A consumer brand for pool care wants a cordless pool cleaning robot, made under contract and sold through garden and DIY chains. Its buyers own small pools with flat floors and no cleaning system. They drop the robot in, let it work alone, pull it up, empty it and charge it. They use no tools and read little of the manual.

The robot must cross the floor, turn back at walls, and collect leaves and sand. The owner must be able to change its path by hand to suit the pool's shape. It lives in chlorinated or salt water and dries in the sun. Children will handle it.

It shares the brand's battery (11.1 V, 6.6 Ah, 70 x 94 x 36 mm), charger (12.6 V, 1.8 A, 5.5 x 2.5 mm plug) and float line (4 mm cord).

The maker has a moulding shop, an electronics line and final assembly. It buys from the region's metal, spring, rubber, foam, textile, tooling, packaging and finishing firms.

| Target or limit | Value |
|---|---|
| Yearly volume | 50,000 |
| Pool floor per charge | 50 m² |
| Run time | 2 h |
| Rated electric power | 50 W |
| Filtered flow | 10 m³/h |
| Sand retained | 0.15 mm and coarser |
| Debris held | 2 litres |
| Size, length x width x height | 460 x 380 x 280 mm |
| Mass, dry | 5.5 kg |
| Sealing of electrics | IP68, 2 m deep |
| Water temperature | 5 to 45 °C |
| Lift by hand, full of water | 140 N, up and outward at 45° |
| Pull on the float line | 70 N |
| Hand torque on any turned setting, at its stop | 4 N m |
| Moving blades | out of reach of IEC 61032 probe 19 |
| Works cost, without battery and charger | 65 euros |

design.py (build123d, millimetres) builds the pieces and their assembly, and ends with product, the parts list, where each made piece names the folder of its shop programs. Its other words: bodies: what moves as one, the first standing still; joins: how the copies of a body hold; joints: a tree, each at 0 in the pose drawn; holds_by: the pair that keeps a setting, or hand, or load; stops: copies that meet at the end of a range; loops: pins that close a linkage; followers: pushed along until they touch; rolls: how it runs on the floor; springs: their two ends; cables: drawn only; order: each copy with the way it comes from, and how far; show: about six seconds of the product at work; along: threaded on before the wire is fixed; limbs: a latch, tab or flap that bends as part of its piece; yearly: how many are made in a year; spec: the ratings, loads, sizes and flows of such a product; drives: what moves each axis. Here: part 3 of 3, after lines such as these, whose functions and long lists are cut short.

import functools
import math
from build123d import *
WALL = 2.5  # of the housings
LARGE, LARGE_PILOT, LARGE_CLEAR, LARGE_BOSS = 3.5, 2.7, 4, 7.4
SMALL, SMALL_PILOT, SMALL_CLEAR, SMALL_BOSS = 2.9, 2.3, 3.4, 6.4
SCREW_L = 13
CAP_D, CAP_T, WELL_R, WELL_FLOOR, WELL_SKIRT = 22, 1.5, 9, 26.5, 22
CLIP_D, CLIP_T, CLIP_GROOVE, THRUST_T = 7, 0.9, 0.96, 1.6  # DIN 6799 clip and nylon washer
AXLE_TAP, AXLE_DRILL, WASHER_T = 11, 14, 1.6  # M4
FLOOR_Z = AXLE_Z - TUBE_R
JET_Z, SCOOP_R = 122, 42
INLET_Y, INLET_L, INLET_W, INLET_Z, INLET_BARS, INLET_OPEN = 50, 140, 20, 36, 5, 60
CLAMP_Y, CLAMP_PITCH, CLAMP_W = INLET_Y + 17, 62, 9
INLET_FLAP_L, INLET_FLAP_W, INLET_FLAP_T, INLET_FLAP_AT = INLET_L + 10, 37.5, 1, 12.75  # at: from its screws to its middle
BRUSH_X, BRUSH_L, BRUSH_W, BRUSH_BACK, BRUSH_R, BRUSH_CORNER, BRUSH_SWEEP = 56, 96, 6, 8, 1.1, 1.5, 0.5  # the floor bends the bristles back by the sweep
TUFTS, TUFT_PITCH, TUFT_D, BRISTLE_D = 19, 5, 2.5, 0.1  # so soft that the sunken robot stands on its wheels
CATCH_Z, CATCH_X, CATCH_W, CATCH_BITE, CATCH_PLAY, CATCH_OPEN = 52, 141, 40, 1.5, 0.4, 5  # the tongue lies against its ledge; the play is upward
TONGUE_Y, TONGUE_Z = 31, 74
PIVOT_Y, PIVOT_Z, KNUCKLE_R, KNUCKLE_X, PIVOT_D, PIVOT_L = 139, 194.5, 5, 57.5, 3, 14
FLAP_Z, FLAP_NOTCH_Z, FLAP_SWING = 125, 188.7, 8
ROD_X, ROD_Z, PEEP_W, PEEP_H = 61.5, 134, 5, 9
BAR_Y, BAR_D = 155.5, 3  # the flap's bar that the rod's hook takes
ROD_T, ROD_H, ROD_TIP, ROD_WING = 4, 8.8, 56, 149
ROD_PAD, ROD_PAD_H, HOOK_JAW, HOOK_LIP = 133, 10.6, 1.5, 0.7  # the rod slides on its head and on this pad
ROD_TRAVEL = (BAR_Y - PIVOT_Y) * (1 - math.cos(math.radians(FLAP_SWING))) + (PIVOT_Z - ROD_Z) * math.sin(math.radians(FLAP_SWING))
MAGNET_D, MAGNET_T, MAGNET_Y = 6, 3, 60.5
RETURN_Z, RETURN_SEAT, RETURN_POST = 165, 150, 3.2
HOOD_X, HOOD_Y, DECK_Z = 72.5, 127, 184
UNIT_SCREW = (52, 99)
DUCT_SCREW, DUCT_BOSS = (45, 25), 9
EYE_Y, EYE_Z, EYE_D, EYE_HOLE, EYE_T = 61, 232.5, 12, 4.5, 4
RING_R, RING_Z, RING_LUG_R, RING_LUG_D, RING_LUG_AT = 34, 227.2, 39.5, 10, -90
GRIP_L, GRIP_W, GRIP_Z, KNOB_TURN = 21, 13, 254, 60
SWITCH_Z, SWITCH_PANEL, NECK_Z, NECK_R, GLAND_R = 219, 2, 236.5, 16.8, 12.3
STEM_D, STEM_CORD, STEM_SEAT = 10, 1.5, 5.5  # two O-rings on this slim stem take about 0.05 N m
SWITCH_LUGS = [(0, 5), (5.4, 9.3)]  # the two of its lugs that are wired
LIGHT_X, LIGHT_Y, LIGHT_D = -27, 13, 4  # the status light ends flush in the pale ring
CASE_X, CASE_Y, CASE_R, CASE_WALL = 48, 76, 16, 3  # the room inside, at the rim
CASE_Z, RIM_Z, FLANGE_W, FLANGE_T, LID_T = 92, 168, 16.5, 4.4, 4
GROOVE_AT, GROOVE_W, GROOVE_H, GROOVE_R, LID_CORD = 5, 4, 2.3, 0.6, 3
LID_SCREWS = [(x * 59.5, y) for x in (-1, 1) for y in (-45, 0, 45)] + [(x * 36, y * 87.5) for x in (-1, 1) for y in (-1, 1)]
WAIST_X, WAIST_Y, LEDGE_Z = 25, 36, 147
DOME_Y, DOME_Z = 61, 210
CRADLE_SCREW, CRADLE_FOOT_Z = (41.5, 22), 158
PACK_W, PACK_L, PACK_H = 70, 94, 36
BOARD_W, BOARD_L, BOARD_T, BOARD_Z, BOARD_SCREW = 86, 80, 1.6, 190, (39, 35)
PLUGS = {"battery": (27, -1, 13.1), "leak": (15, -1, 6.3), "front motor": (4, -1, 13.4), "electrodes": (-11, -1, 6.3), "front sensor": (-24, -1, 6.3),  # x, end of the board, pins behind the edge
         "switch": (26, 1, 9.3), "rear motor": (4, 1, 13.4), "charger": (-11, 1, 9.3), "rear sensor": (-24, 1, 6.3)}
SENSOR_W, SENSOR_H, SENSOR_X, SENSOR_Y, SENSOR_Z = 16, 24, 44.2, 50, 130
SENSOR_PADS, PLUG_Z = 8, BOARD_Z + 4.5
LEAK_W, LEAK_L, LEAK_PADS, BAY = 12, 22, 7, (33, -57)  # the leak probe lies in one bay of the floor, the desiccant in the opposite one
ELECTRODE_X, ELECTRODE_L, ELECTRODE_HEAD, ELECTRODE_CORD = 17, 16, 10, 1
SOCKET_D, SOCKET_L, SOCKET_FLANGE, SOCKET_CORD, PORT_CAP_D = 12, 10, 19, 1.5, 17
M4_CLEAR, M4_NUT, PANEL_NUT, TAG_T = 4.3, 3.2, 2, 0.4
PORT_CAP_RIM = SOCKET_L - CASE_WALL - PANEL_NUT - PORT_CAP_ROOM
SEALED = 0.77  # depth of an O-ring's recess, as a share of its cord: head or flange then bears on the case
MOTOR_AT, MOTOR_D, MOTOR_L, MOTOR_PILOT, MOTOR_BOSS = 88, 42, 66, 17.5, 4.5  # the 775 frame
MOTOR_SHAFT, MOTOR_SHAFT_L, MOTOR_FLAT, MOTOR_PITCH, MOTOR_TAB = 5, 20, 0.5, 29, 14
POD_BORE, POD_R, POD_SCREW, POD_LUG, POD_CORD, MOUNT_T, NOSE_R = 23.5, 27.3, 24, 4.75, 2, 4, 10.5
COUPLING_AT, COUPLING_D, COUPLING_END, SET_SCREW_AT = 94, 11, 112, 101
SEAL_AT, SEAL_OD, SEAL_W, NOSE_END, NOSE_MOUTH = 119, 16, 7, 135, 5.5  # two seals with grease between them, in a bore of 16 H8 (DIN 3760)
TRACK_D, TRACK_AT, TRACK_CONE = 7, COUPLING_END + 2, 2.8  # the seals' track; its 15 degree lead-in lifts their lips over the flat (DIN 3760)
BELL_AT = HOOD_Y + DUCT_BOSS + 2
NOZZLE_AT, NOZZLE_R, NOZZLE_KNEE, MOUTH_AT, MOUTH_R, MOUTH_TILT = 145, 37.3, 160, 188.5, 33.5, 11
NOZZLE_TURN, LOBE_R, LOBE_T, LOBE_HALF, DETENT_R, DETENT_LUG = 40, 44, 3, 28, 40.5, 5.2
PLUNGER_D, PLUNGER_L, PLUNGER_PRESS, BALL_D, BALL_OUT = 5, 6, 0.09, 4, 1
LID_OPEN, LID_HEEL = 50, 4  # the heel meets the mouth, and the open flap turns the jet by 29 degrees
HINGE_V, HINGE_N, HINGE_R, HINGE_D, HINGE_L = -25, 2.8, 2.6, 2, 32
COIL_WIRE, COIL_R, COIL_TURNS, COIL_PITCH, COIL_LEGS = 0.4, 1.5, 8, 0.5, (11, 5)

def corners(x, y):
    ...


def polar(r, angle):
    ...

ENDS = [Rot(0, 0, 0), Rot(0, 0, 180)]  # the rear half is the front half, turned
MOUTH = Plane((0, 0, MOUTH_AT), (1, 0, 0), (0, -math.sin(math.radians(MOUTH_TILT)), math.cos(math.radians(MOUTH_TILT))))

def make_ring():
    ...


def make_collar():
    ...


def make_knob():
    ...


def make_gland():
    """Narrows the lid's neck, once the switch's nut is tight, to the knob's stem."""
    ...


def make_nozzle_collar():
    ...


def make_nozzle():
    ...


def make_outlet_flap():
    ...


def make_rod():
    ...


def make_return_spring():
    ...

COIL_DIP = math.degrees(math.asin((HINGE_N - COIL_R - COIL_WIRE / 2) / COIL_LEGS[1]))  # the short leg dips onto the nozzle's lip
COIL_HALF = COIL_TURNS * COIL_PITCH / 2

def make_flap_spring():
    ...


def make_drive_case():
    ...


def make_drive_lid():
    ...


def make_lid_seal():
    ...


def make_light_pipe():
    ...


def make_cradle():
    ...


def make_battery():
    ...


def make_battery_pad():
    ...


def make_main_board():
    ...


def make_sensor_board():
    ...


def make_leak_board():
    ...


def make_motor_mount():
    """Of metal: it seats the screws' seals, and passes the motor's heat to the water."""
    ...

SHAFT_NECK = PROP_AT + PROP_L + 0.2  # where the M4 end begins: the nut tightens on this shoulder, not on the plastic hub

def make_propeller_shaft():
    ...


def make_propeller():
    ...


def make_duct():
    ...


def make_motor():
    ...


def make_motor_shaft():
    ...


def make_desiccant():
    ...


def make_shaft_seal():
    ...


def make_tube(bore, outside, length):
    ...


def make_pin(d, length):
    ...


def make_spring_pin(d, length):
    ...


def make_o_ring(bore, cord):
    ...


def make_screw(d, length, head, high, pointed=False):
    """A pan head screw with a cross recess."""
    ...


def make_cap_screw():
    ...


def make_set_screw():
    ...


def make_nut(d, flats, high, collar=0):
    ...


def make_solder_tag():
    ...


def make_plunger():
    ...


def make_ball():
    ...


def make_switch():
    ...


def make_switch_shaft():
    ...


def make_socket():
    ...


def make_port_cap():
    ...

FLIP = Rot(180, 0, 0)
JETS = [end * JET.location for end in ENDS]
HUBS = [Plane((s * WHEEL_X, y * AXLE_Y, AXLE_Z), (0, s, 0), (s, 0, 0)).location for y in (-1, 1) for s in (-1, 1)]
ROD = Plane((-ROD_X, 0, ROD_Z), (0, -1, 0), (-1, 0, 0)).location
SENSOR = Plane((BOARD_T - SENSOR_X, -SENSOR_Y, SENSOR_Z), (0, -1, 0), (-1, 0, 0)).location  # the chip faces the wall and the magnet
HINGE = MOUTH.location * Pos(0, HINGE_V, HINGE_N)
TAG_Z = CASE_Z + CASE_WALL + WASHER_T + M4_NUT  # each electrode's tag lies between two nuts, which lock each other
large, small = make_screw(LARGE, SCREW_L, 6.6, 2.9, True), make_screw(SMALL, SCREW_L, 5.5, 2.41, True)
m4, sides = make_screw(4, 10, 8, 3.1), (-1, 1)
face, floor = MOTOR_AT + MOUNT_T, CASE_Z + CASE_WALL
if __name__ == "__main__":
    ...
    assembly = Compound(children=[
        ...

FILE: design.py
        *[e * ROD * make_rod() for e in ENDS],  # Connecting rod
        *[e * ROD * Pos(MAGNET_Y, 0, -ROD_T / 2) * make_pin(MAGNET_D, MAGNET_T) for e in ENDS],  # Magnet
        *[j * Pos(-ROD_X, RETURN_Z - JET_Z, HOOD_Y) * make_return_spring() for j in JETS],  # Return spring
        Pos(0, 0, SWITCH_Z) * make_knob(),  # Knob-1
        Pos(0, 0, RING_Z) * make_collar(),  # Knob collar-1
        Pos(0, 0, RING_Z) * make_ring(),  # Collar ring-1
        *[Pos(*polar(RING_LUG_R, RING_LUG_AT + 120 * k), RING_Z + 0.2) * small for k in range(3)],  # Ring screw

        *[j * make_duct() for j in JETS],  # Pump duct
        *[j * Pos(0, DETENT_R, NOZZLE_AT - 0.2) * make_plunger() for j in JETS],  # Detent plunger
        *[j * Pos(0, DETENT_R, NOZZLE_AT - 0.2 + BALL_OUT - BALL_D / 2) * make_ball() for j in JETS],  # Detent ball
        *[j * make_nozzle() for j in JETS],  # Nozzle
        *[j * make_nozzle_collar() for j in JETS],  # Nozzle collar
        *[j * Pos(x * DUCT_SCREW[0], DUCT_SCREW[1], BELL_AT + 2) * large for j in JETS for x in sides],  # Duct screw
        *[j * MOUTH.location * make_outlet_flap() for j in JETS],  # Outlet flap
        *[j * HINGE * Pos(-HINGE_L / 2, 0) * Plane.YZ.location * make_spring_pin(HINGE_D, HINGE_L) for j in JETS],  # Outlet pin
        *[j * HINGE * make_flap_spring() for j in JETS],  # Outlet spring

        Location() * make_drive_case(),  # Drive case-1
        *[j * make_motor_mount() for j in JETS],  # Motor mount
        *[j * Pos(0, 0, MOTOR_AT - 0.7 * POD_CORD) * make_o_ring(46, POD_CORD) for j in JETS],  # Mount O-ring
        *[j * Pos(*at, face) * large for j in JETS for at in corners(POD_SCREW, POD_SCREW)],  # Mount screw
        *[j * Pos(0, 0, MOTOR_AT) * make_motor() for j in JETS],  # Pump motor
        *[j * Pos(0, 0, MOTOR_AT) * make_motor_shaft() for j in JETS],  # Motor shaft
        *[j * Pos(x * MOTOR_PITCH / 2, 0, face + 1) * make_cap_screw() for j in JETS for x in sides],  # Motor screw, nylon patch
        *[j * Pos(x * MOTOR_PITCH / 2, 0, face) * make_tube(5.4, 7, 1) for j in JETS for x in sides],  # Motor screw seal ring
        *[j * Pos(x * MOTOR_PITCH / 2, 0, face - 0.15) * make_tube(4, 5.4, 1.3) for j in JETS for x in sides],  # Motor screw seal lip
        *[j * make_propeller_shaft() for j in JETS],  # Propeller shaft
        *[j * Pos(0, MOTOR_SHAFT / 2 - MOTOR_FLAT + 4, SET_SCREW_AT) * Rot(-90, 0, 0) * make_set_screw() for j in JETS],  # Set screw, thread lock
        *[j * Pos(0, 0, SEAL_AT + k * SEAL_W) * make_shaft_seal() for j in JETS for k in (1, 0)],  # Shaft seal
        *[j * make_propeller() for j in JETS],  # Propeller
        *[j * Pos(0, 0, SHAFT_NECK) * make_tube(4.3, 9, WASHER_T) for j in JETS],  # Propeller washer
        *[j * Pos(0, 0, SHAFT_NECK + WASHER_T) * make_nut(4, 7, M4_NUT, 1.8) for j in JETS],  # Propeller nut
        Pos(0, 0, floor) * make_socket(),  # Charging socket-1
        Pos(0, 0, floor - SEALED * SOCKET_CORD / 2) * make_o_ring(13, SOCKET_CORD),  # Socket seal-1
        Pos(0, 0, CASE_Z - PANEL_NUT) * make_nut(SOCKET_D, 14, PANEL_NUT),  # Socket nut-1
        Pos(0, 0, floor - SOCKET_L) * make_port_cap(),  # Port cap-1
        Pos(0, 0, floor - SOCKET_L - SEALED) * make_tube(6.5, SOCKET_D, 1),  # Port cap gasket-1
        *[e * Pos(ELECTRODE_X, 0, CASE_Z) * FLIP * make_screw(4, ELECTRODE_L, ELECTRODE_HEAD, 3.1) for e in ENDS],  # Water electrode
        *[e * Pos(ELECTRODE_X, 0, CASE_Z + SEALED * ELECTRODE_CORD / 2) * make_o_ring(4, ELECTRODE_CORD) for e in ENDS],  # Electrode seal
        *[e * Pos(ELECTRODE_X, 0, floor) * make_tube(4.3, 9, WASHER_T) for e in ENDS],  # Electrode washer
        *[e * Pos(ELECTRODE_X, 0, z) * make_nut(4, 7, M4_NUT) for z in (TAG_Z - M4_NUT, TAG_Z + TAG_T) for e in ENDS],  # Electrode nut
        *[Pos(x * ELECTRODE_X, 0, TAG_Z) * make_solder_tag() for x in (1, -1)],  # Solder tag
        *[e * SENSOR * make_sensor_board() for e in ENDS],  # Hall sensor board
        Pos(*BAY, floor) * make_leak_board(),  # Leak sensor board-1
        ENDS[1] * Pos(*BAY, floor) * make_desiccant(),  # Desiccant-1
        Pos(0, 0, LEDGE_Z) * make_battery(),  # Battery pack-1
        Pos(0, 0, LEDGE_Z + PACK_H) * make_battery_pad(),  # Battery pad-1
        Location() * make_cradle(),  # Battery cradle-1
        *[Pos(*at, CRADLE_FOOT_Z + WALL) * small for at in corners(*CRADLE_SCREW)],  # Cradle screw
        Pos(0, 0, BOARD_Z) * make_main_board(),  # Main board-1
        *[Pos(*at, BOARD_Z + BOARD_T) * small for at in corners(*BOARD_SCREW)],  # Board screw
        Pos(0, 0, RIM_Z - GROOVE_H + LID_CORD / 2) * make_lid_seal(),  # Lid O-ring-1
        Location() * make_drive_lid(),  # Drive lid-1
        *[Pos(*at, RIM_Z + LID_T) * large for at in LID_SCREWS],  # Lid screw
        Pos(LIGHT_X, LIGHT_Y, DOME_Z) * make_light_pipe(),  # Light pipe-1
        Pos(0, 0, SWITCH_Z) * make_switch(),  # Rotary switch-1
        Pos(0, 0, SWITCH_Z) * make_switch_shaft(),  # Switch shaft-1
        Pos(0, 0, SWITCH_Z + SWITCH_PANEL) * make_nut(10, 14, PANEL_NUT),  # Switch nut-1
        Location() * make_gland(),  # Knob gland-1
        Pos(0, 0, NECK_Z - 3) * make_o_ring(24, 2),  # Gland O-ring-1
        *[Pos(0, 0, NECK_Z - z) * make_o_ring(STEM_D, STEM_CORD) for z in (4.4, 2.3)],  # Knob O-ring
        *[Pos(*at, RIM_Z) * FLIP * large for at in corners(*UNIT_SCREW)],  # Unit screw
    ])


# ---------------------------------------------------------------- the product

WHITE, BLACK, GREY, STEEL = "#e4e8f4 plastic", "black plastic", "#c4c2be plastic", "stainless steel"
HALVES = [(1, "front", -1), (2, "rear", 1)]  # copy, name, sign of y
WHEELS = ["front left wheel", "front right wheel", "rear left wheel", "rear right wheel"]
MOTOR = "brushed DC motor 775, 12 V 50 W 3300 rpm 0.1 N m, two ball bearings, with suppression capacitors"
SWITCH = "rotary switch, 6 positions, 2 poles, M10 bush, solder lugs, 0.15 A, with detent"  # the knob uses its second to fourth positions, 30 degrees apart; its stop ring is left out
PLUNGER = "press-fit ball plunger 5 x 6, stainless, 3 to 6 N"
BONDED_SEAL = "self-centring bonded seal M4, 7 x 1, stainless ring, EPDM lip"
PORT_CAP = "screw cap M12x1 for the DC socket, IP68, with gasket and lanyard"
SPACER = f"spacer washer 4.3 x 9 x {WASHER_T}, stainless A4"
UP, DOWN = [0, 0, 1], [0, 0, -1]


def made(name, material, finish, **more):
    return {"folder": name, "material": material, "finish": finish, **more}


def bought(name, material=None, finish=None, grams=None, **more):
    return {"bought": name, **{k: v for k, v in (("material", material), ("finish", finish), ("grams", grams)) if v}, **more}


def stainless(name, **more):
    return bought(name, "stainless steel 316", STEEL, **more)


def thread(male, d, pitch, z0, z1, x=0):
    return {"male": male, "d": d, "pitch": pitch, "from": [x, 0, z0], "to": [x, 0, z1]}


def copies(name, count, first=1):
    return [f"{name}-{k}" for k in range(first, first + count)]


def share(name, count, k):
    """The copies of the k-th half, which has that many."""
    return copies(name, count, (k - 1) * count + 1)


def put(names, way=None, travel=30):
    return {"put": [names] if isinstance(names, str) else names, **({"from": list(way), "travel": travel} if way else {})}


def group(name, *steps):
    return {"group": name, "steps": list(steps)}


def point(place, *at):
    return [round(v, 3) for v in (place * Pos(*at)).position]


def pump_steps(k, end, y):
    out, back = [0, y, 0], [0, -y, 0]
    return [
        group(f"{end} motor", put([f"Pump motor-{k}", f"Motor shaft-{k}"]), put(f"Propeller shaft-{k}", out), put(f"Set screw, thread lock-{k}", UP, 10)),
        group(f"{end} pump", put(f"Motor mount-{k}"), *[put(seal, back, 55) for seal in share("Shaft seal", 2, k)],
              put(f"@{end} motor", back, 85), *[put([f"Motor screw seal {part}-{n}" for part in ("ring", "lip")], out, 50) for n in (2 * k - 1, 2 * k)],
              put(share("Motor screw, nylon patch", 2, k), out, 60), put(f"Mount O-ring-{k}", back, 80)),
        group(f"{end} duct", put(f"Pump duct-{k}"), put([f"Detent plunger-{k}", f"Detent ball-{k}"], out, 25)),
        group(f"{end} nozzle", put(f"Nozzle-{k}"), put(f"Outlet flap-{k}", out, 15), put(f"Outlet spring-{k}", out, 15), put(f"Outlet pin-{k}", [1, 0, 0], 55)),
        group(f"{end} rod", put(f"Connecting rod-{k}"), put(f"Magnet-{k}", [-y, 0, 0], 10)),
        group(f"{end} handle", put(f"Handle-{k}"), put(f"Swing flap-{k}", out, 40), put(f"Swing pin-{2 * k - 1}", [y, 0, 0], 25), put(f"Swing pin-{2 * k}", [-y, 0, 0], 25),
              {"put": [f"@{end} rod"], "path": [[0, 0, 2.7], [0, y * HOOK_LIP, 0.8], [0, 0, 4], [0, -y * 45, 0]]})]


def wheel_steps(k):
    out = [1 if k % 2 == 0 else -1, 0, 0]
    return [put(f"Axle hub-{k}", out, 60), put(f"Axle clip-{k}", [0, -out[0], 0], 70), put(f"Thrust washer-{k}", out, 35),
            group(WHEELS[k - 1], put(f"Wheel-{k}"), put(f"Tyre-{k}", out, 45)), put("@" + WHEELS[k - 1], out, 45),
            put(f"Wheel washer-{k}", out, 20), put(f"Wheel screw, thread lock-{k}", out, 25), put(f"Hub cap-{k}", out, 20)]


def lead(d, colour, plug, pin, *way):
    """A wire from its terminal along its way, and round into its plug at the board's edge."""
    x, y, deep = PLUGS[plug]
    last = [(x + pin, y * (BOARD_L / 2 + 7), PLUG_Z), (x + pin, y * BOARD_L / 2, PLUG_Z), (x + pin, y * (BOARD_L / 2 - deep + 2), PLUG_Z)]
    if way[-1][2] < BOARD_Z:
        last.insert(0, (x + pin, y * (BOARD_L / 2 + 15), PLUG_Z - 9))
    points = [Vector(p) for p in (*way, *last)]
    headings = [(b - a).normalized() for a, b in zip(points[:1] + points[:-1], points[1:] + points[-1:])]
    return {"d": d, "finish": colour + " plastic", "through": [["frame", [round(v, 1) for v in p], [round(v, 2) for v in h]] for p, h in zip(points, headings)]}


POLES = [(1, "red"), (-1, "black")]
TAB_Y, SHAFT_Y = MOTOR_AT - MOTOR_L - 4, PACK_L / 2 + 8

product = {
    "name": "Cordless pool cleaning robot",
    "yearly": 50000,
    "pieces": {
        "Lower housing": made("lower_housing", "ASA", BLACK),
        "Inlet flap": made("inlet_flap", "silicone", "white rubber"),
        "Flap retainer": made("retainer", "PP", BLACK),
        "Drain flap": made("drain_flap", "silicone", "black rubber"),
        "Drain screen": made("drain_screen", "ASA", BLACK),
        "Drain mesh": made("drain_mesh", "fabric", "white fabric"),
        "Axle": made("axle", "stainless steel 316", STEEL),
        "Axle hub": made("axle_hub", "ASA", BLACK),
        "Wheel": made("wheel", "ASA", BLACK),
        "Tyre": made("tyre", "HDPE", BLACK),  # hard and slippery, so that the turned jet can skid it
        "Hub cap": made("hub_cap", "PP", WHITE),
        "Filter frame": made("filter_frame", "PP", GREY),
        "Filter mesh": made("filter_mesh", "fabric", "white fabric"),
        "Upper housing": made("upper_housing", "ASA", BLACK),
        "Side cover": made("side_cover", "ASA", WHITE),
        "Top panel": made("top_panel", "ASA", BLACK),
        "Handle": made("handle", "ASA", WHITE),
        "Swing flap": made("swing_flap", "ASA", WHITE),
        "Connecting rod": made("rod", "ASA", BLACK),
        "Rod sleeve": made("rod_sleeve", "ASA", BLACK),
        "Return spring": made("return_spring", "stainless steel 304", STEEL),
        "Knob": made("knob", "ASA", GREY),
        "Knob gland": made("gland", "acetal (POM)", BLACK),
        "Knob collar": made("collar", "ASA", BLACK),
        "Collar ring": made("ring", "ASA", WHITE),
        "Pump duct": made("duct", "ASA", BLACK),
        "Nozzle": made("nozzle", "ASA", BLACK),
        "Nozzle collar": made("nozzle_collar", "ASA", WHITE),
        "Outlet flap": made("outlet_flap", "acetal (POM)", GREY),
        "Outlet spring": made("flap_spring", "stainless steel 304", STEEL, flexible=True),
        "Drive case": made("drive_case", "PC-ABS", "dark grey plastic"),
        "Drive lid": made("drive_lid", "PC-ABS", "dark grey plastic"),
        "Motor mount": made("motor_mount", "aluminium A380", "black paint"),
        "Battery cradle": made("cradle", "PC-ABS", "dark grey plastic"),
        "Battery pad": made("battery_pad", "foam", "black foam"),
        "Propeller shaft": made("propeller_shaft", "stainless steel 316", STEEL),
        "Propeller": made("propeller", "PP-GF30", BLACK),
        "Light pipe": made("light_pipe", "PC", "clear"),
        "Main board": made("main_board", "FR4", "green plastic"),
        "Hall sensor board": made("sensor_board", "FR4", "green plastic"),
        "Leak sensor board": made("leak_board", "FR4", "green plastic"),

        "Pump motor": bought(MOTOR, "mild steel", "zinc steel", 325, threads=[thread(False, 4, 0.7, 0, -8, x * MOTOR_PITCH / 2) for x in (-1, 1)]),
        "Motor shaft": bought(MOTOR, "stainless steel 420", STEEL, 4.5),
        "Battery pack": bought("lithium-ion pack 3S3P 18650, 11.1 V 6.6 Ah 73 Wh, with protection board and thermistor", "PVC", "blue plastic", 440),

        "Rotary switch": bought(SWITCH, "PA6", BLACK, 14, threads=[thread(True, 10, 0.75, 0, 8)]),
        "Switch shaft": bought(SWITCH, "brass", "nickel", 4),
        "Charging socket": bought("potted DC panel socket 5.5 x 2.5, M12, rear mounting, IP68, 24 V 5 A", "PA6-GF30", BLACK, 4, threads=[thread(True, SOCKET_D, 1, 0, -SOCKET_L)]),
        "Port cap": bought(PORT_CAP, "PA6-GF30", BLACK, 1.5, threads=[thread(False, SOCKET_D, 1, 0, PORT_CAP_RIM)]),
        "Port cap gasket": bought(PORT_CAP, "rubber EPDM", "black rubber", 0.1),
        "Switch nut": bought("thin panel nut M10x0.75, hexagon 14, 2 thick, brass", "brass", "nickel", 1.5, threads=[thread(False, 10, 0.75, 0, PANEL_NUT)]),
        "Socket nut": stainless("thin panel nut M12x1, hexagon 14, 2 thick, stainless A4", grams=1, threads=[thread(False, SOCKET_D, 1, 0, PANEL_NUT)]),
        "Solder tag": bought("tinned solder tag for a 4 mm screw", "brass", "tin", 0.2),
        "Detent plunger": stainless(PLUNGER, grams=0.5),
        "Detent ball": stainless(PLUNGER, grams=0.26),
        "Brush": bought(f"strip brush {BRUSH_L} x {BRUSH_W}, {TUFT_D} tufts of soft {BRISTLE_D} nylon bristles in a barbed TPE back", "TPE", "black rubber", 6),
        "Desiccant": bought("silica gel sachet 2 g, self-adhesive", "fabric", "white fabric", 2),
        "Magnet": bought(f"samarium-cobalt disc magnet {MAGNET_D} x {MAGNET_T}", finish="steel", grams=0.7),  # it needs no plating in pool water
        "Shaft seal": bought(f"radial shaft seal {TRACK_D} x {SEAL_OD} x {SEAL_W}, two lips, FKM, stainless spring", "rubber FKM", "black rubber", 2),
        "Lid O-ring": bought("O-ring 156 x 3, EPDM 50 Shore A", "rubber EPDM", "black rubber", 4),  # soft, so that the lid stays flat between its screws
        "Mount O-ring": bought("ORING 46x2", "rubber EPDM", "black rubber"),
        "Gland O-ring": bought("ORING 24x2", "rubber EPDM", "black rubber"),
        "Knob O-ring": bought(f"O-ring {STEM_D} x {STEM_CORD}, EPDM 50 Shore A, greased", "rubber EPDM", "black rubber", 0.08),
        "Motor screw seal ring": stainless(BONDED_SEAL, grams=0.12),
        "Motor screw seal lip": bought(BONDED_SEAL, "rubber EPDM", "black rubber", 0.01),
        "Socket seal": bought(f"ORING 13x{SOCKET_CORD}", "rubber EPDM", "black rubber"),
        "Electrode seal": bought(f"ORING 4x{ELECTRODE_CORD}", "rubber EPDM", "black rubber"),
        "Swing pin": stainless(f"coiled spring pin ISO 8751 {PIVOT_D} x {PIVOT_L}, light duty, stainless", grams=0.45, flexible=True),
        "Outlet pin": stainless(f"coiled spring pin ISO 8751 {HINGE_D} x {HINGE_L}, light duty, stainless", grams=0.46, flexible=True),
        "Axle clip": stainless(f"DIN6799 {CLIP_D}"),
        "Thrust washer": bought("NYLON M8"),
        "Wheel washer": stainless(f"thick washer DIN 7349 M4, 12 x {WASHER_T}, stainless A4", grams=1.25),
        "Propeller washer": stainless(SPACER, grams=0.63),
        "Electrode washer": stainless(SPACER, grams=0.63),
        "Wheel screw, thread lock": stainless("ISO7045 M4x10"),  # its lock is a dry nylon patch, which is safe beside the ASA wheel and hub
        "Motor screw, nylon patch": stainless("ISO4762 M4x10"),
        "Set screw, thread lock": stainless("ISO4026 M3x4"),
        "Propeller nut": stainless("ISO10511 M4"),
        "Water electrode": stainless(f"pan washer head screw DIN 967 M4x{ELECTRODE_L}, stainless A4", grams=2.8, threads=[thread(True, 4, 0.7, 0, -ELECTRODE_L)]),
        "Electrode nut": stainless("ISO4032 M4"),
        **{f"{name} screw": stainless(f"TAPPING {LARGE}x{SCREW_L}") for name in ("Cover", "Handle", "Duct", "Mount", "Lid", "Unit")},
        **{f"{name} screw": stainless(f"TAPPING {SMALL}x{SCREW_L}") for name in ("Retainer", "Panel", "Ring", "Cradle", "Board")}},

    "bodies": {
        "frame": ["Lower housing-1"],
        "knob": ["Knob-1", "Switch shaft-1"],
        **{name: [f"Wheel-{k}", f"Tyre-{k}", f"Hub cap-{k}"] for k, name in enumerate(WHEELS, 1)},
        **{f"{end} {body}": [f"{name}-{k}" for name in names] for k, end, _ in HALVES for body, names in {
            "propeller": ["Motor shaft", "Propeller shaft", "Set screw, thread lock", "Propeller", "Propeller washer", "Propeller nut"],
            "nozzle": ["Nozzle", "Outlet pin", "Outlet spring"], "outlet flap": ["Outlet flap"], "detent": ["Detent ball"],
            "swing flap": ["Swing flap"], "rod": ["Connecting rod", "Magnet"]}.items()}},

    "joins": [
        ["Filter frame-1", "Filter mesh-1", "overmould"], ["Light pipe-1", "Drive lid-1", "glue"], ["Battery pad-1", "Battery pack-1", "glue"],
        ["Leak sensor board-1", "Drive case-1", "glue"], ["Desiccant-1", "Drive case-1", "glue"],
        *[[f"{a}-{k}", f"{b}-{k}", how] for k in range(1, 5) for a, b, how in (("Tyre", "Wheel", "snap"), ("Hub cap", "Wheel", "snap"))],
        *[[f"Axle hub-{k}", "Lower housing-1", "glue"] for k in range(1, 5)],  # ASA is solvent-cemented to ASA
        *[[f"Shaft seal-{k}", f"Motor mount-{(k + 1) // 2}", "press"] for k in range(1, 5)],
        *[[f"Magnet-{k}", f"Connecting rod-{k}", "glue"] for k in (1, 2)],
        *[[f"Axle clip-{k}", f"Axle-{(k + 1) // 2}", "snap"] for k in range(1, 5)],
        *[[f"Swing pin-{k}", f"Handle-{(k + 1) // 2}", "press"] for k in range(1, 5)],
        *[[f"{a}-{k}", f"{b}-1", how] for k in (1, 2) for a, b, how in (
            ("Drain flap", "Lower housing", "snap"), ("Brush", "Lower housing", "press"), ("Hall sensor board", "Drive case", "glue"),
            ("Drain screen", "Lower housing", "glue"), ("Rod sleeve", "Upper housing", "glue"))],
        *[[f"{a}-{k}", f"{b}-{k}", how] for k in (1, 2) for a, b, how in (
            ("Detent plunger", "Pump duct", "press"), ("Outlet pin", "Nozzle", "press"), ("Drain screen", "Drain mesh", "overmould"))]],

    "joints": [
        {"name": "switch", "type": "hinge", "on": "frame", "moves": "knob", "at": [0, 0, SWITCH_Z], "axis": DOWN, "range": [0, KNOB_TURN], "holds_by": ["Rotary switch-1", "Switch shaft-1"]},
        *[{"name": name, "type": "hinge", "on": "frame", "moves": name, "at": point(hub, 0, 0, WELL_FLOOR / 2), "axis": [1, 0, 0]} for name, hub in zip(WHEELS, HUBS)],
        *[{"name": f"{end} {name}", "type": kind, "on": f"{end} nozzle" if name == "outlet flap" else "frame", "moves": f"{end} {name}", "at": at, "axis": axis, **more}
          for (k, end, y), jet in zip(HALVES, JETS) for name, kind, at, axis, more in (
              ("propeller", "hinge", point(jet, 0, 0, MOTOR_AT), [0, -y, 0], {}),
              ("nozzle", "hinge", point(jet, 0, 0, NOZZLE_AT), [0, y, 0], {"range": [0, NOZZLE_TURN], "holds_by": [f"Detent ball-{k}", f"Nozzle-{k}"]}),
              ("detent", "slide", point(jet, 0, DETENT_R, NOZZLE_AT), [0, -y, 0], {"range": [0, BALL_OUT]}),
              ("outlet flap", "hinge", point(jet * HINGE, 0, 0, 0), [-y, 0, 0], {"range": [0, LID_OPEN], "holds_by": "load"}),
              ("swing flap", "hinge", [0, y * PIVOT_Y, PIVOT_Z], [-y, 0, 0], {"range": [0, FLAP_SWING], "holds_by": "load"}),
              ("rod", "slide", [y * ROD_X, y * ROD_WING, ROD_Z], [0, -y, 0], {"range": [0, round(ROD_TRAVEL, 2)]}))]],
    # The propellers turn clockwise as seen from their nozzles, 1:1 with the motors. The peak is what the board's current limit of 8 A gives.
    "drives": [{"joint": f"{end} propeller", "by": [f"Pump motor-{k}", f"Motor shaft-{k}"], "rated": 0.1, "peak": 0.2, "speed": 19800} for k, end, _ in HALVES],
    "stops": [{"joint": f"{end} {name}", "at": at, "between": [f"{a}-{k}", b if b[-1] == "1" else f"{b}-{k}"]} for k, end, _ in HALVES for name, at, a, b in (
        ("nozzle", 0, "Nozzle", "Nozzle collar"), ("nozzle", NOZZLE_TURN, "Nozzle", "Nozzle collar"), ("outlet flap", 0, "Outlet flap", "Nozzle"), ("outlet flap", LID_OPEN, "Outlet flap", "Nozzle"),
        ("swing flap", 0, "Swing flap", "Upper housing-1"), ("swing flap", FLAP_SWING, "Connecting rod", "Rod sleeve"))]
        + [{"joint": "switch", "at": at, "between": ["Knob-1", "Upper housing-1"]} for at in (0, KNOB_TURN)],
    "loops": [{"between": [f"{end} rod", f"{end} swing flap"], "type": "slot", "at": [y * ROD_X, y * BAR_Y, ROD_Z], "axis": [1, 0, 0], "along": UP} for _, end, y in HALVES],
    "followers": [{"joint": f"{end} detent", "between": [f"Detent ball-{k}", f"Nozzle-{k}"], "toward": -1} for k, end, _ in HALVES],
    "springs": [spring for (k, end, y), jet in zip(HALVES, JETS) for spring in (
        {"copy": f"Return spring-{k}", "from": ["frame", [y * ROD_X, y * HOOD_Y, RETURN_Z]], "to": [f"{end} swing flap", [y * ROD_X, y * RETURN_SEAT, RETURN_Z]]},
        {"copy": f"Outlet spring-{k}", "from": [f"{end} nozzle", point(jet * HINGE * Rot(COIL_DIP, 0, 0), -COIL_HALF, -COIL_LEGS[1], -COIL_R)],
         "to": [f"{end} outlet flap", point(jet * HINGE, COIL_HALF, COIL_LEGS[0], -COIL_R)]})],
    # Each catch is a tongue of its side cover, which snaps under a ledge of the lower housing.
    "limbs": [limb for k, end, y in HALVES for limb in (
        {"name": f"{end} inlet flap", "of": f"Inlet flap-{k}", "box": [[-INLET_FLAP_L, CLAMP_W / 2 + 1, -1], [INLET_FLAP_L, INLET_FLAP_W, 2]],
         "at": [0, y * (CLAMP_Y - CLAMP_W / 2 - 1), INLET_Z + INLET_FLAP_T / 2], "axis": [-y, 0, 0], "range": [0, INLET_OPEN]},
        {"name": f"{'right' if y < 0 else 'left'} catch", "of": f"Side cover-{k}", "box": [[CATCH_X - 8, -TONGUE_Y, CATCH_Z - 12], [CATCH_X + 8, TONGUE_Y, TONGUE_Z]],
         "at": [-y * (CATCH_X + 3), 0, TONGUE_Z], "axis": [0, y, 0], "range": [0, CATCH_OPEN]})],
    "rolls": {"along": [0, 1, 0], "wheels": [[name, f"Tyre-{k}"] for k, name in enumerate(WHEELS, 1)]},

    # Rails: the pack gives 11.1 V, 10 A through the board's fuse and main MOSFET; the rotary switch works its gate over two leads, and so cuts everything.
    # The board's regulator gives 5 V, 0.1 A.
    # The charger (12.6 V, 1.8 A) reaches the pack from the socket through a 3 A fuse, a MOSFET that stays off above 13.7 V, a diode and the main fuse, with the switch off.
    # The pack's thermistor is wired to its own protection board, which ends a charge or a run when the cells are too hot.
    # The battery has an XT30 plug, and no two plugs on one edge of the board are alike; a motor's or sensor's lead reaches only its own edge.
    # Each pump motor (4.5 A) has a low-side MOSFET and two 1 mm2 leads; they run in turn. Each Hall sensor has a three-core lead (5 V, signal, ground)
    # to an analogue input; the two water electrodes have a lead each to a sensing input, and the leak probe a two-core lead to another.
    "cables": [
        *[lead(2, colour, "battery", 2.5 * pole, (PLUGS["battery"][0] + 2.5 * pole, -PACK_L / 2, LEDGE_Z + 18), (PLUGS["battery"][0] + 2.5 * pole, -SHAFT_Y, LEDGE_Z + 26)) for pole, colour in POLES],
        *[lead(2, colour, f"{end} motor", 2 * x, (x * MOTOR_TAB, y * TAB_Y, JET_Z + 2), (x * 17, y * TAB_Y, JET_Z + 13), (x * 19, y * 27, JET_Z + 20), (x * 19, y * 45, JET_Z + 20),
               (2 + x * 6, y * (SHAFT_Y + 4), LEDGE_Z + 14)) for _, end, y in HALVES for x, colour in ((y, "red"), (-y, "black"))],
        *[lead(1.5, "white", "switch", 2.5 * pole, (*lug, SWITCH_Z - 19), (4 + 3 * pole, 20, SWITCH_Z - 17), (9 - 2 * pole, 44, SWITCH_Z - 15.5), (17, 55 + 2 * pole, PLUG_Z + 3))
          for pole, lug in zip((-1, 1), SWITCH_LUGS)],
        *[lead(1.5, colour, "charger", pole, (3 * pole, 0, CASE_Z + 17), (-4 + 2 * pole, 4, JET_Z + 12), (-9 + pole, 18, LEDGE_Z - 3), (-9 + pole, 46, LEDGE_Z - 3), (-10 + pole, SHAFT_Y - 2, LEDGE_Z + 12)) for pole, colour in POLES],
        *[lead(1.2, "yellow", "electrodes", 3 * pole, (pole * ELECTRODE_X, -9, TAG_Z + 2 * TAG_T), (pole * 12, -10, CASE_Z + 17), (-5 + 4 * pole, -10, JET_Z + 12), (-9 + pole, -20, LEDGE_Z - 3),
               (-9 + pole, -46, LEDGE_Z - 3), (-10 + pole, 2 - SHAFT_Y, LEDGE_Z + 12)) for pole, _ in POLES],
        lead(2, "grey", "leak", 0, (BAY[0], BAY[1] + LEAK_PADS, CASE_Z + CASE_WALL + BOARD_T), (BAY[0], BAY[1] + LEAK_PADS, JET_Z), (27, -53, LEDGE_Z - 2), (17, -SHAFT_Y, LEDGE_Z + 16)),
        lead(2.4, "grey", "front sensor", 0, (BOARD_T - SENSOR_X, -SENSOR_Y, SENSOR_Z + SENSOR_PADS), (-35, -53, LEDGE_Z - 2), (-26, -SHAFT_Y, LEDGE_Z + 16)),
        lead(2.4, "grey", "rear sensor", 0, (SENSOR_X - BOARD_T, SENSOR_Y, SENSOR_Z + SENSOR_PADS), (32, 58, LEDGE_Z - 2), (10, 66, LEDGE_Z + 3), (-12, 64, LEDGE_Z + 6), (-24, SHAFT_Y + 1, LEDGE_Z + 20)),
        {"d": 1, "finish": "black rubber", "through": [["frame", [0, y, CASE_Z - z], way] for y, z, way in (  # the port cap's lanyard, from the socket's nut
            (7, 1, [0, 1, 0]), (20, 1.2, [0, 1, 0]), (24, 4.8, DOWN), (20, 8.4, [0, -1, 0]), (PORT_CAP_D / 2 - 0.6, 8.4, [0, -1, 0]))]}],

    "order": [
        *[step for half in HALVES for step in pump_steps(*half)],
        group("lid", put("Drive lid-1"), put(["Rotary switch-1", "Switch shaft-1"], DOWN, 80), put("Switch nut-1", UP, 25), put("Light pipe-1", UP, 30), put("Gland O-ring-1", UP, 12), put("Knob gland-1", UP, 25),
              put("Knob O-ring-1", UP, 12), put("Knob O-ring-2", UP, 12)),
        group("drive unit", put("Drive case-1"), put(copies("Electrode seal", 2), DOWN, 12), put(copies("Water electrode", 2), DOWN, 20),
              *[put(copies(name, 2, first), UP, 80) for name, first in (("Electrode washer", 1), ("Electrode nut", 1), ("Solder tag", 1), ("Electrode nut", 3))],
              put("Socket seal-1", UP, 80), put("Charging socket-1", UP, 90), put("Socket nut-1", DOWN, 12), put(copies("Hall sensor board", 2), UP, 55), put(["Leak sensor board-1", "Desiccant-1"], UP, 80),
              *[step for k, end, y in HALVES for step in (put(f"@{end} pump", [0, y, 0], 85), put(share("Mount screw", 4, k), [0, y, 0]))],
              put("Battery pack-1", UP), put("Battery pad-1", UP, 10), put("Battery cradle-1", UP, 35), put(copies("Cradle screw", 4), UP, 45), put("Main board-1", UP, 10), put(copies("Board screw", 4), UP, 20),
              put("Lid O-ring-1", UP, 35), put("@lid", UP, 45), put(copies("Lid screw", 10), UP, 20), put(["Port cap-1", "Port cap gasket-1"], DOWN, 10)),
        group("top", put("Upper housing-1"), put("@drive unit", DOWN, 170), put(copies("Unit screw", 4), DOWN, 110),
              *[step for k, end, y in HALVES for step in (
                  put(f"@{end} duct", [0, y, 0], 40), *[put(f"Propeller{name}-{k}", [0, y, 0]) for name in ("", " washer", " nut")],
                  put(f"@{end} nozzle", [0, y, 0], 25), put(f"Nozzle collar-{k}", [0, y, 0], 65), put(share("Duct screw", 2, k), [0, y, 0]), put(f"Rod sleeve-{k}", [0, y, 0], 105))],
              put("Side cover-1", [1, 0, 0], 90), put("Side cover-2", [-1, 0, 0], 90), put(copies("Cover screw", 4), DOWN, 60),
              put("Top panel-1", UP, 55), put(copies("Panel screw", 4), UP),
              *[step for k, end, y in HALVES for step in (put(f"Return spring-{k}", [0, y, 0], 45), put(f"@{end} handle", [0, y, 0], 140))], put(copies("Handle screw", 4), DOWN, 120),
              put("Knob-1", UP, 30), put("Knob collar-1", UP, 35), put("Collar ring-1", UP, 35), put(copies("Ring screw", 3), UP, 40)),
        group("filter", put("Filter mesh-1"), put("Filter frame-1", UP, 10)),  # the two leave the mould as one piece
        *[group(f"{end} screen", put(f"Drain mesh-{k}"), put(f"Drain screen-{k}", DOWN, 10)) for k, end, _ in HALVES],  # and so do these
        put("Lower housing-1"), put(copies("Inlet flap", 2), UP, 80), put(copies("Flap retainer", 2), UP, 80), put(copies("Retainer screw", 6), UP, 90),
        put(copies("Drain flap", 2), DOWN, 12), *[put(f"@{end} screen", UP, 80) for _, end, _ in HALVES], put(copies("Brush", 2), DOWN, 12), put(copies("Axle", 2), [1, 0, 0], 300),
        *[step for k in range(1, 5) for step in wheel_steps(k)],
        put("@filter", UP, 45), put("@top", UP, 100)],

    "show": [
        {"move": {"switch": KNOB_TURN, "rear nozzle": NOZZLE_TURN / 2, "front nozzle": NOZZLE_TURN / 2}, "seconds": 0.8},
        {"move": {"front outlet flap": LID_OPEN, "front propeller": 360, "front inlet flap": INLET_OPEN, "rear inlet flap": INLET_OPEN}, "seconds": 0.3},
        {"move": {"roll": 80, "front propeller": 1080, "rear swing flap": FLAP_SWING}, "seconds": 0.4, "steady": True},
        {"move": {"roll": 400, "front propeller": 3240}, "seconds": 1.2, "steady": True},
        {"move": {"rear swing flap": 0, "front propeller": 3600}, "seconds": 0.3},
        {"move": {"front outlet flap": 0, "rear outlet flap": LID_OPEN, "rear propeller": 360}, "seconds": 0.3},
        {"move": {"roll": 320, "rear propeller": 1080, "front swing flap": FLAP_SWING}, "seconds": 0.4, "steady": True},
        {"move": {"roll": 0, "rear propeller": 3240}, "seconds": 1.2, "steady": True},
        {"move": {"front swing flap": 0, "rear propeller": 3600}, "seconds": 0.3},
        {"move": {"switch": 0, "rear outlet flap": 0, "front inlet flap": 0, "rear inlet flap": 0}, "seconds": 0.6}],

    # The drive is rated 50 W; with a clean filter it draws about 36 W for 8.9 m3/h and a jet of 3.9 N, which the pack gives for 2 h.
    # At the 20 and 40 degree notches the jet pushes the trailing axle aside with 0.17 and 0.35 of its load; the wet tyres hold about 0.15.
    # For charging, the top half stands on its two hems, with the socket pointing down 42 above the table.
    # The handle lifts the robot out with 9.5 litres of water in it; the cord only brings it to the surface. A hand forces the knob and each nozzle against their stops.
    "spec": {"grams": 5000, "volts": 11.1, "watts": 50, "run_hours": 2, "ip": 68, "depth_m": 2, "celsius": [5, 45],
             "loads": [{"on": "Handle-1", "newtons": 140, "way": [0, -0.7, 0.7]}, {"on": "Top panel-1", "newtons": 70, "way": UP, "at": [0, -EYE_Y, EYE_Z + EYE_HOLE]},
                       *[{"joint": joint, "newton_metres": 4} for joint in ("switch", "front nozzle", "rear nozzle")]],
             "flows": [{"of": "water", "bar": 0.04, "in": [10, y * INLET_Y, FLOOR_Z + 3], "out": [5, y * (MOUTH_AT - 4), JET_Z], "bore": 8,
                        "open": {f"{end} outlet flap": LID_OPEN, f"{end} inlet flap": INLET_OPEN}} for _, end, y in HALVES]},
}
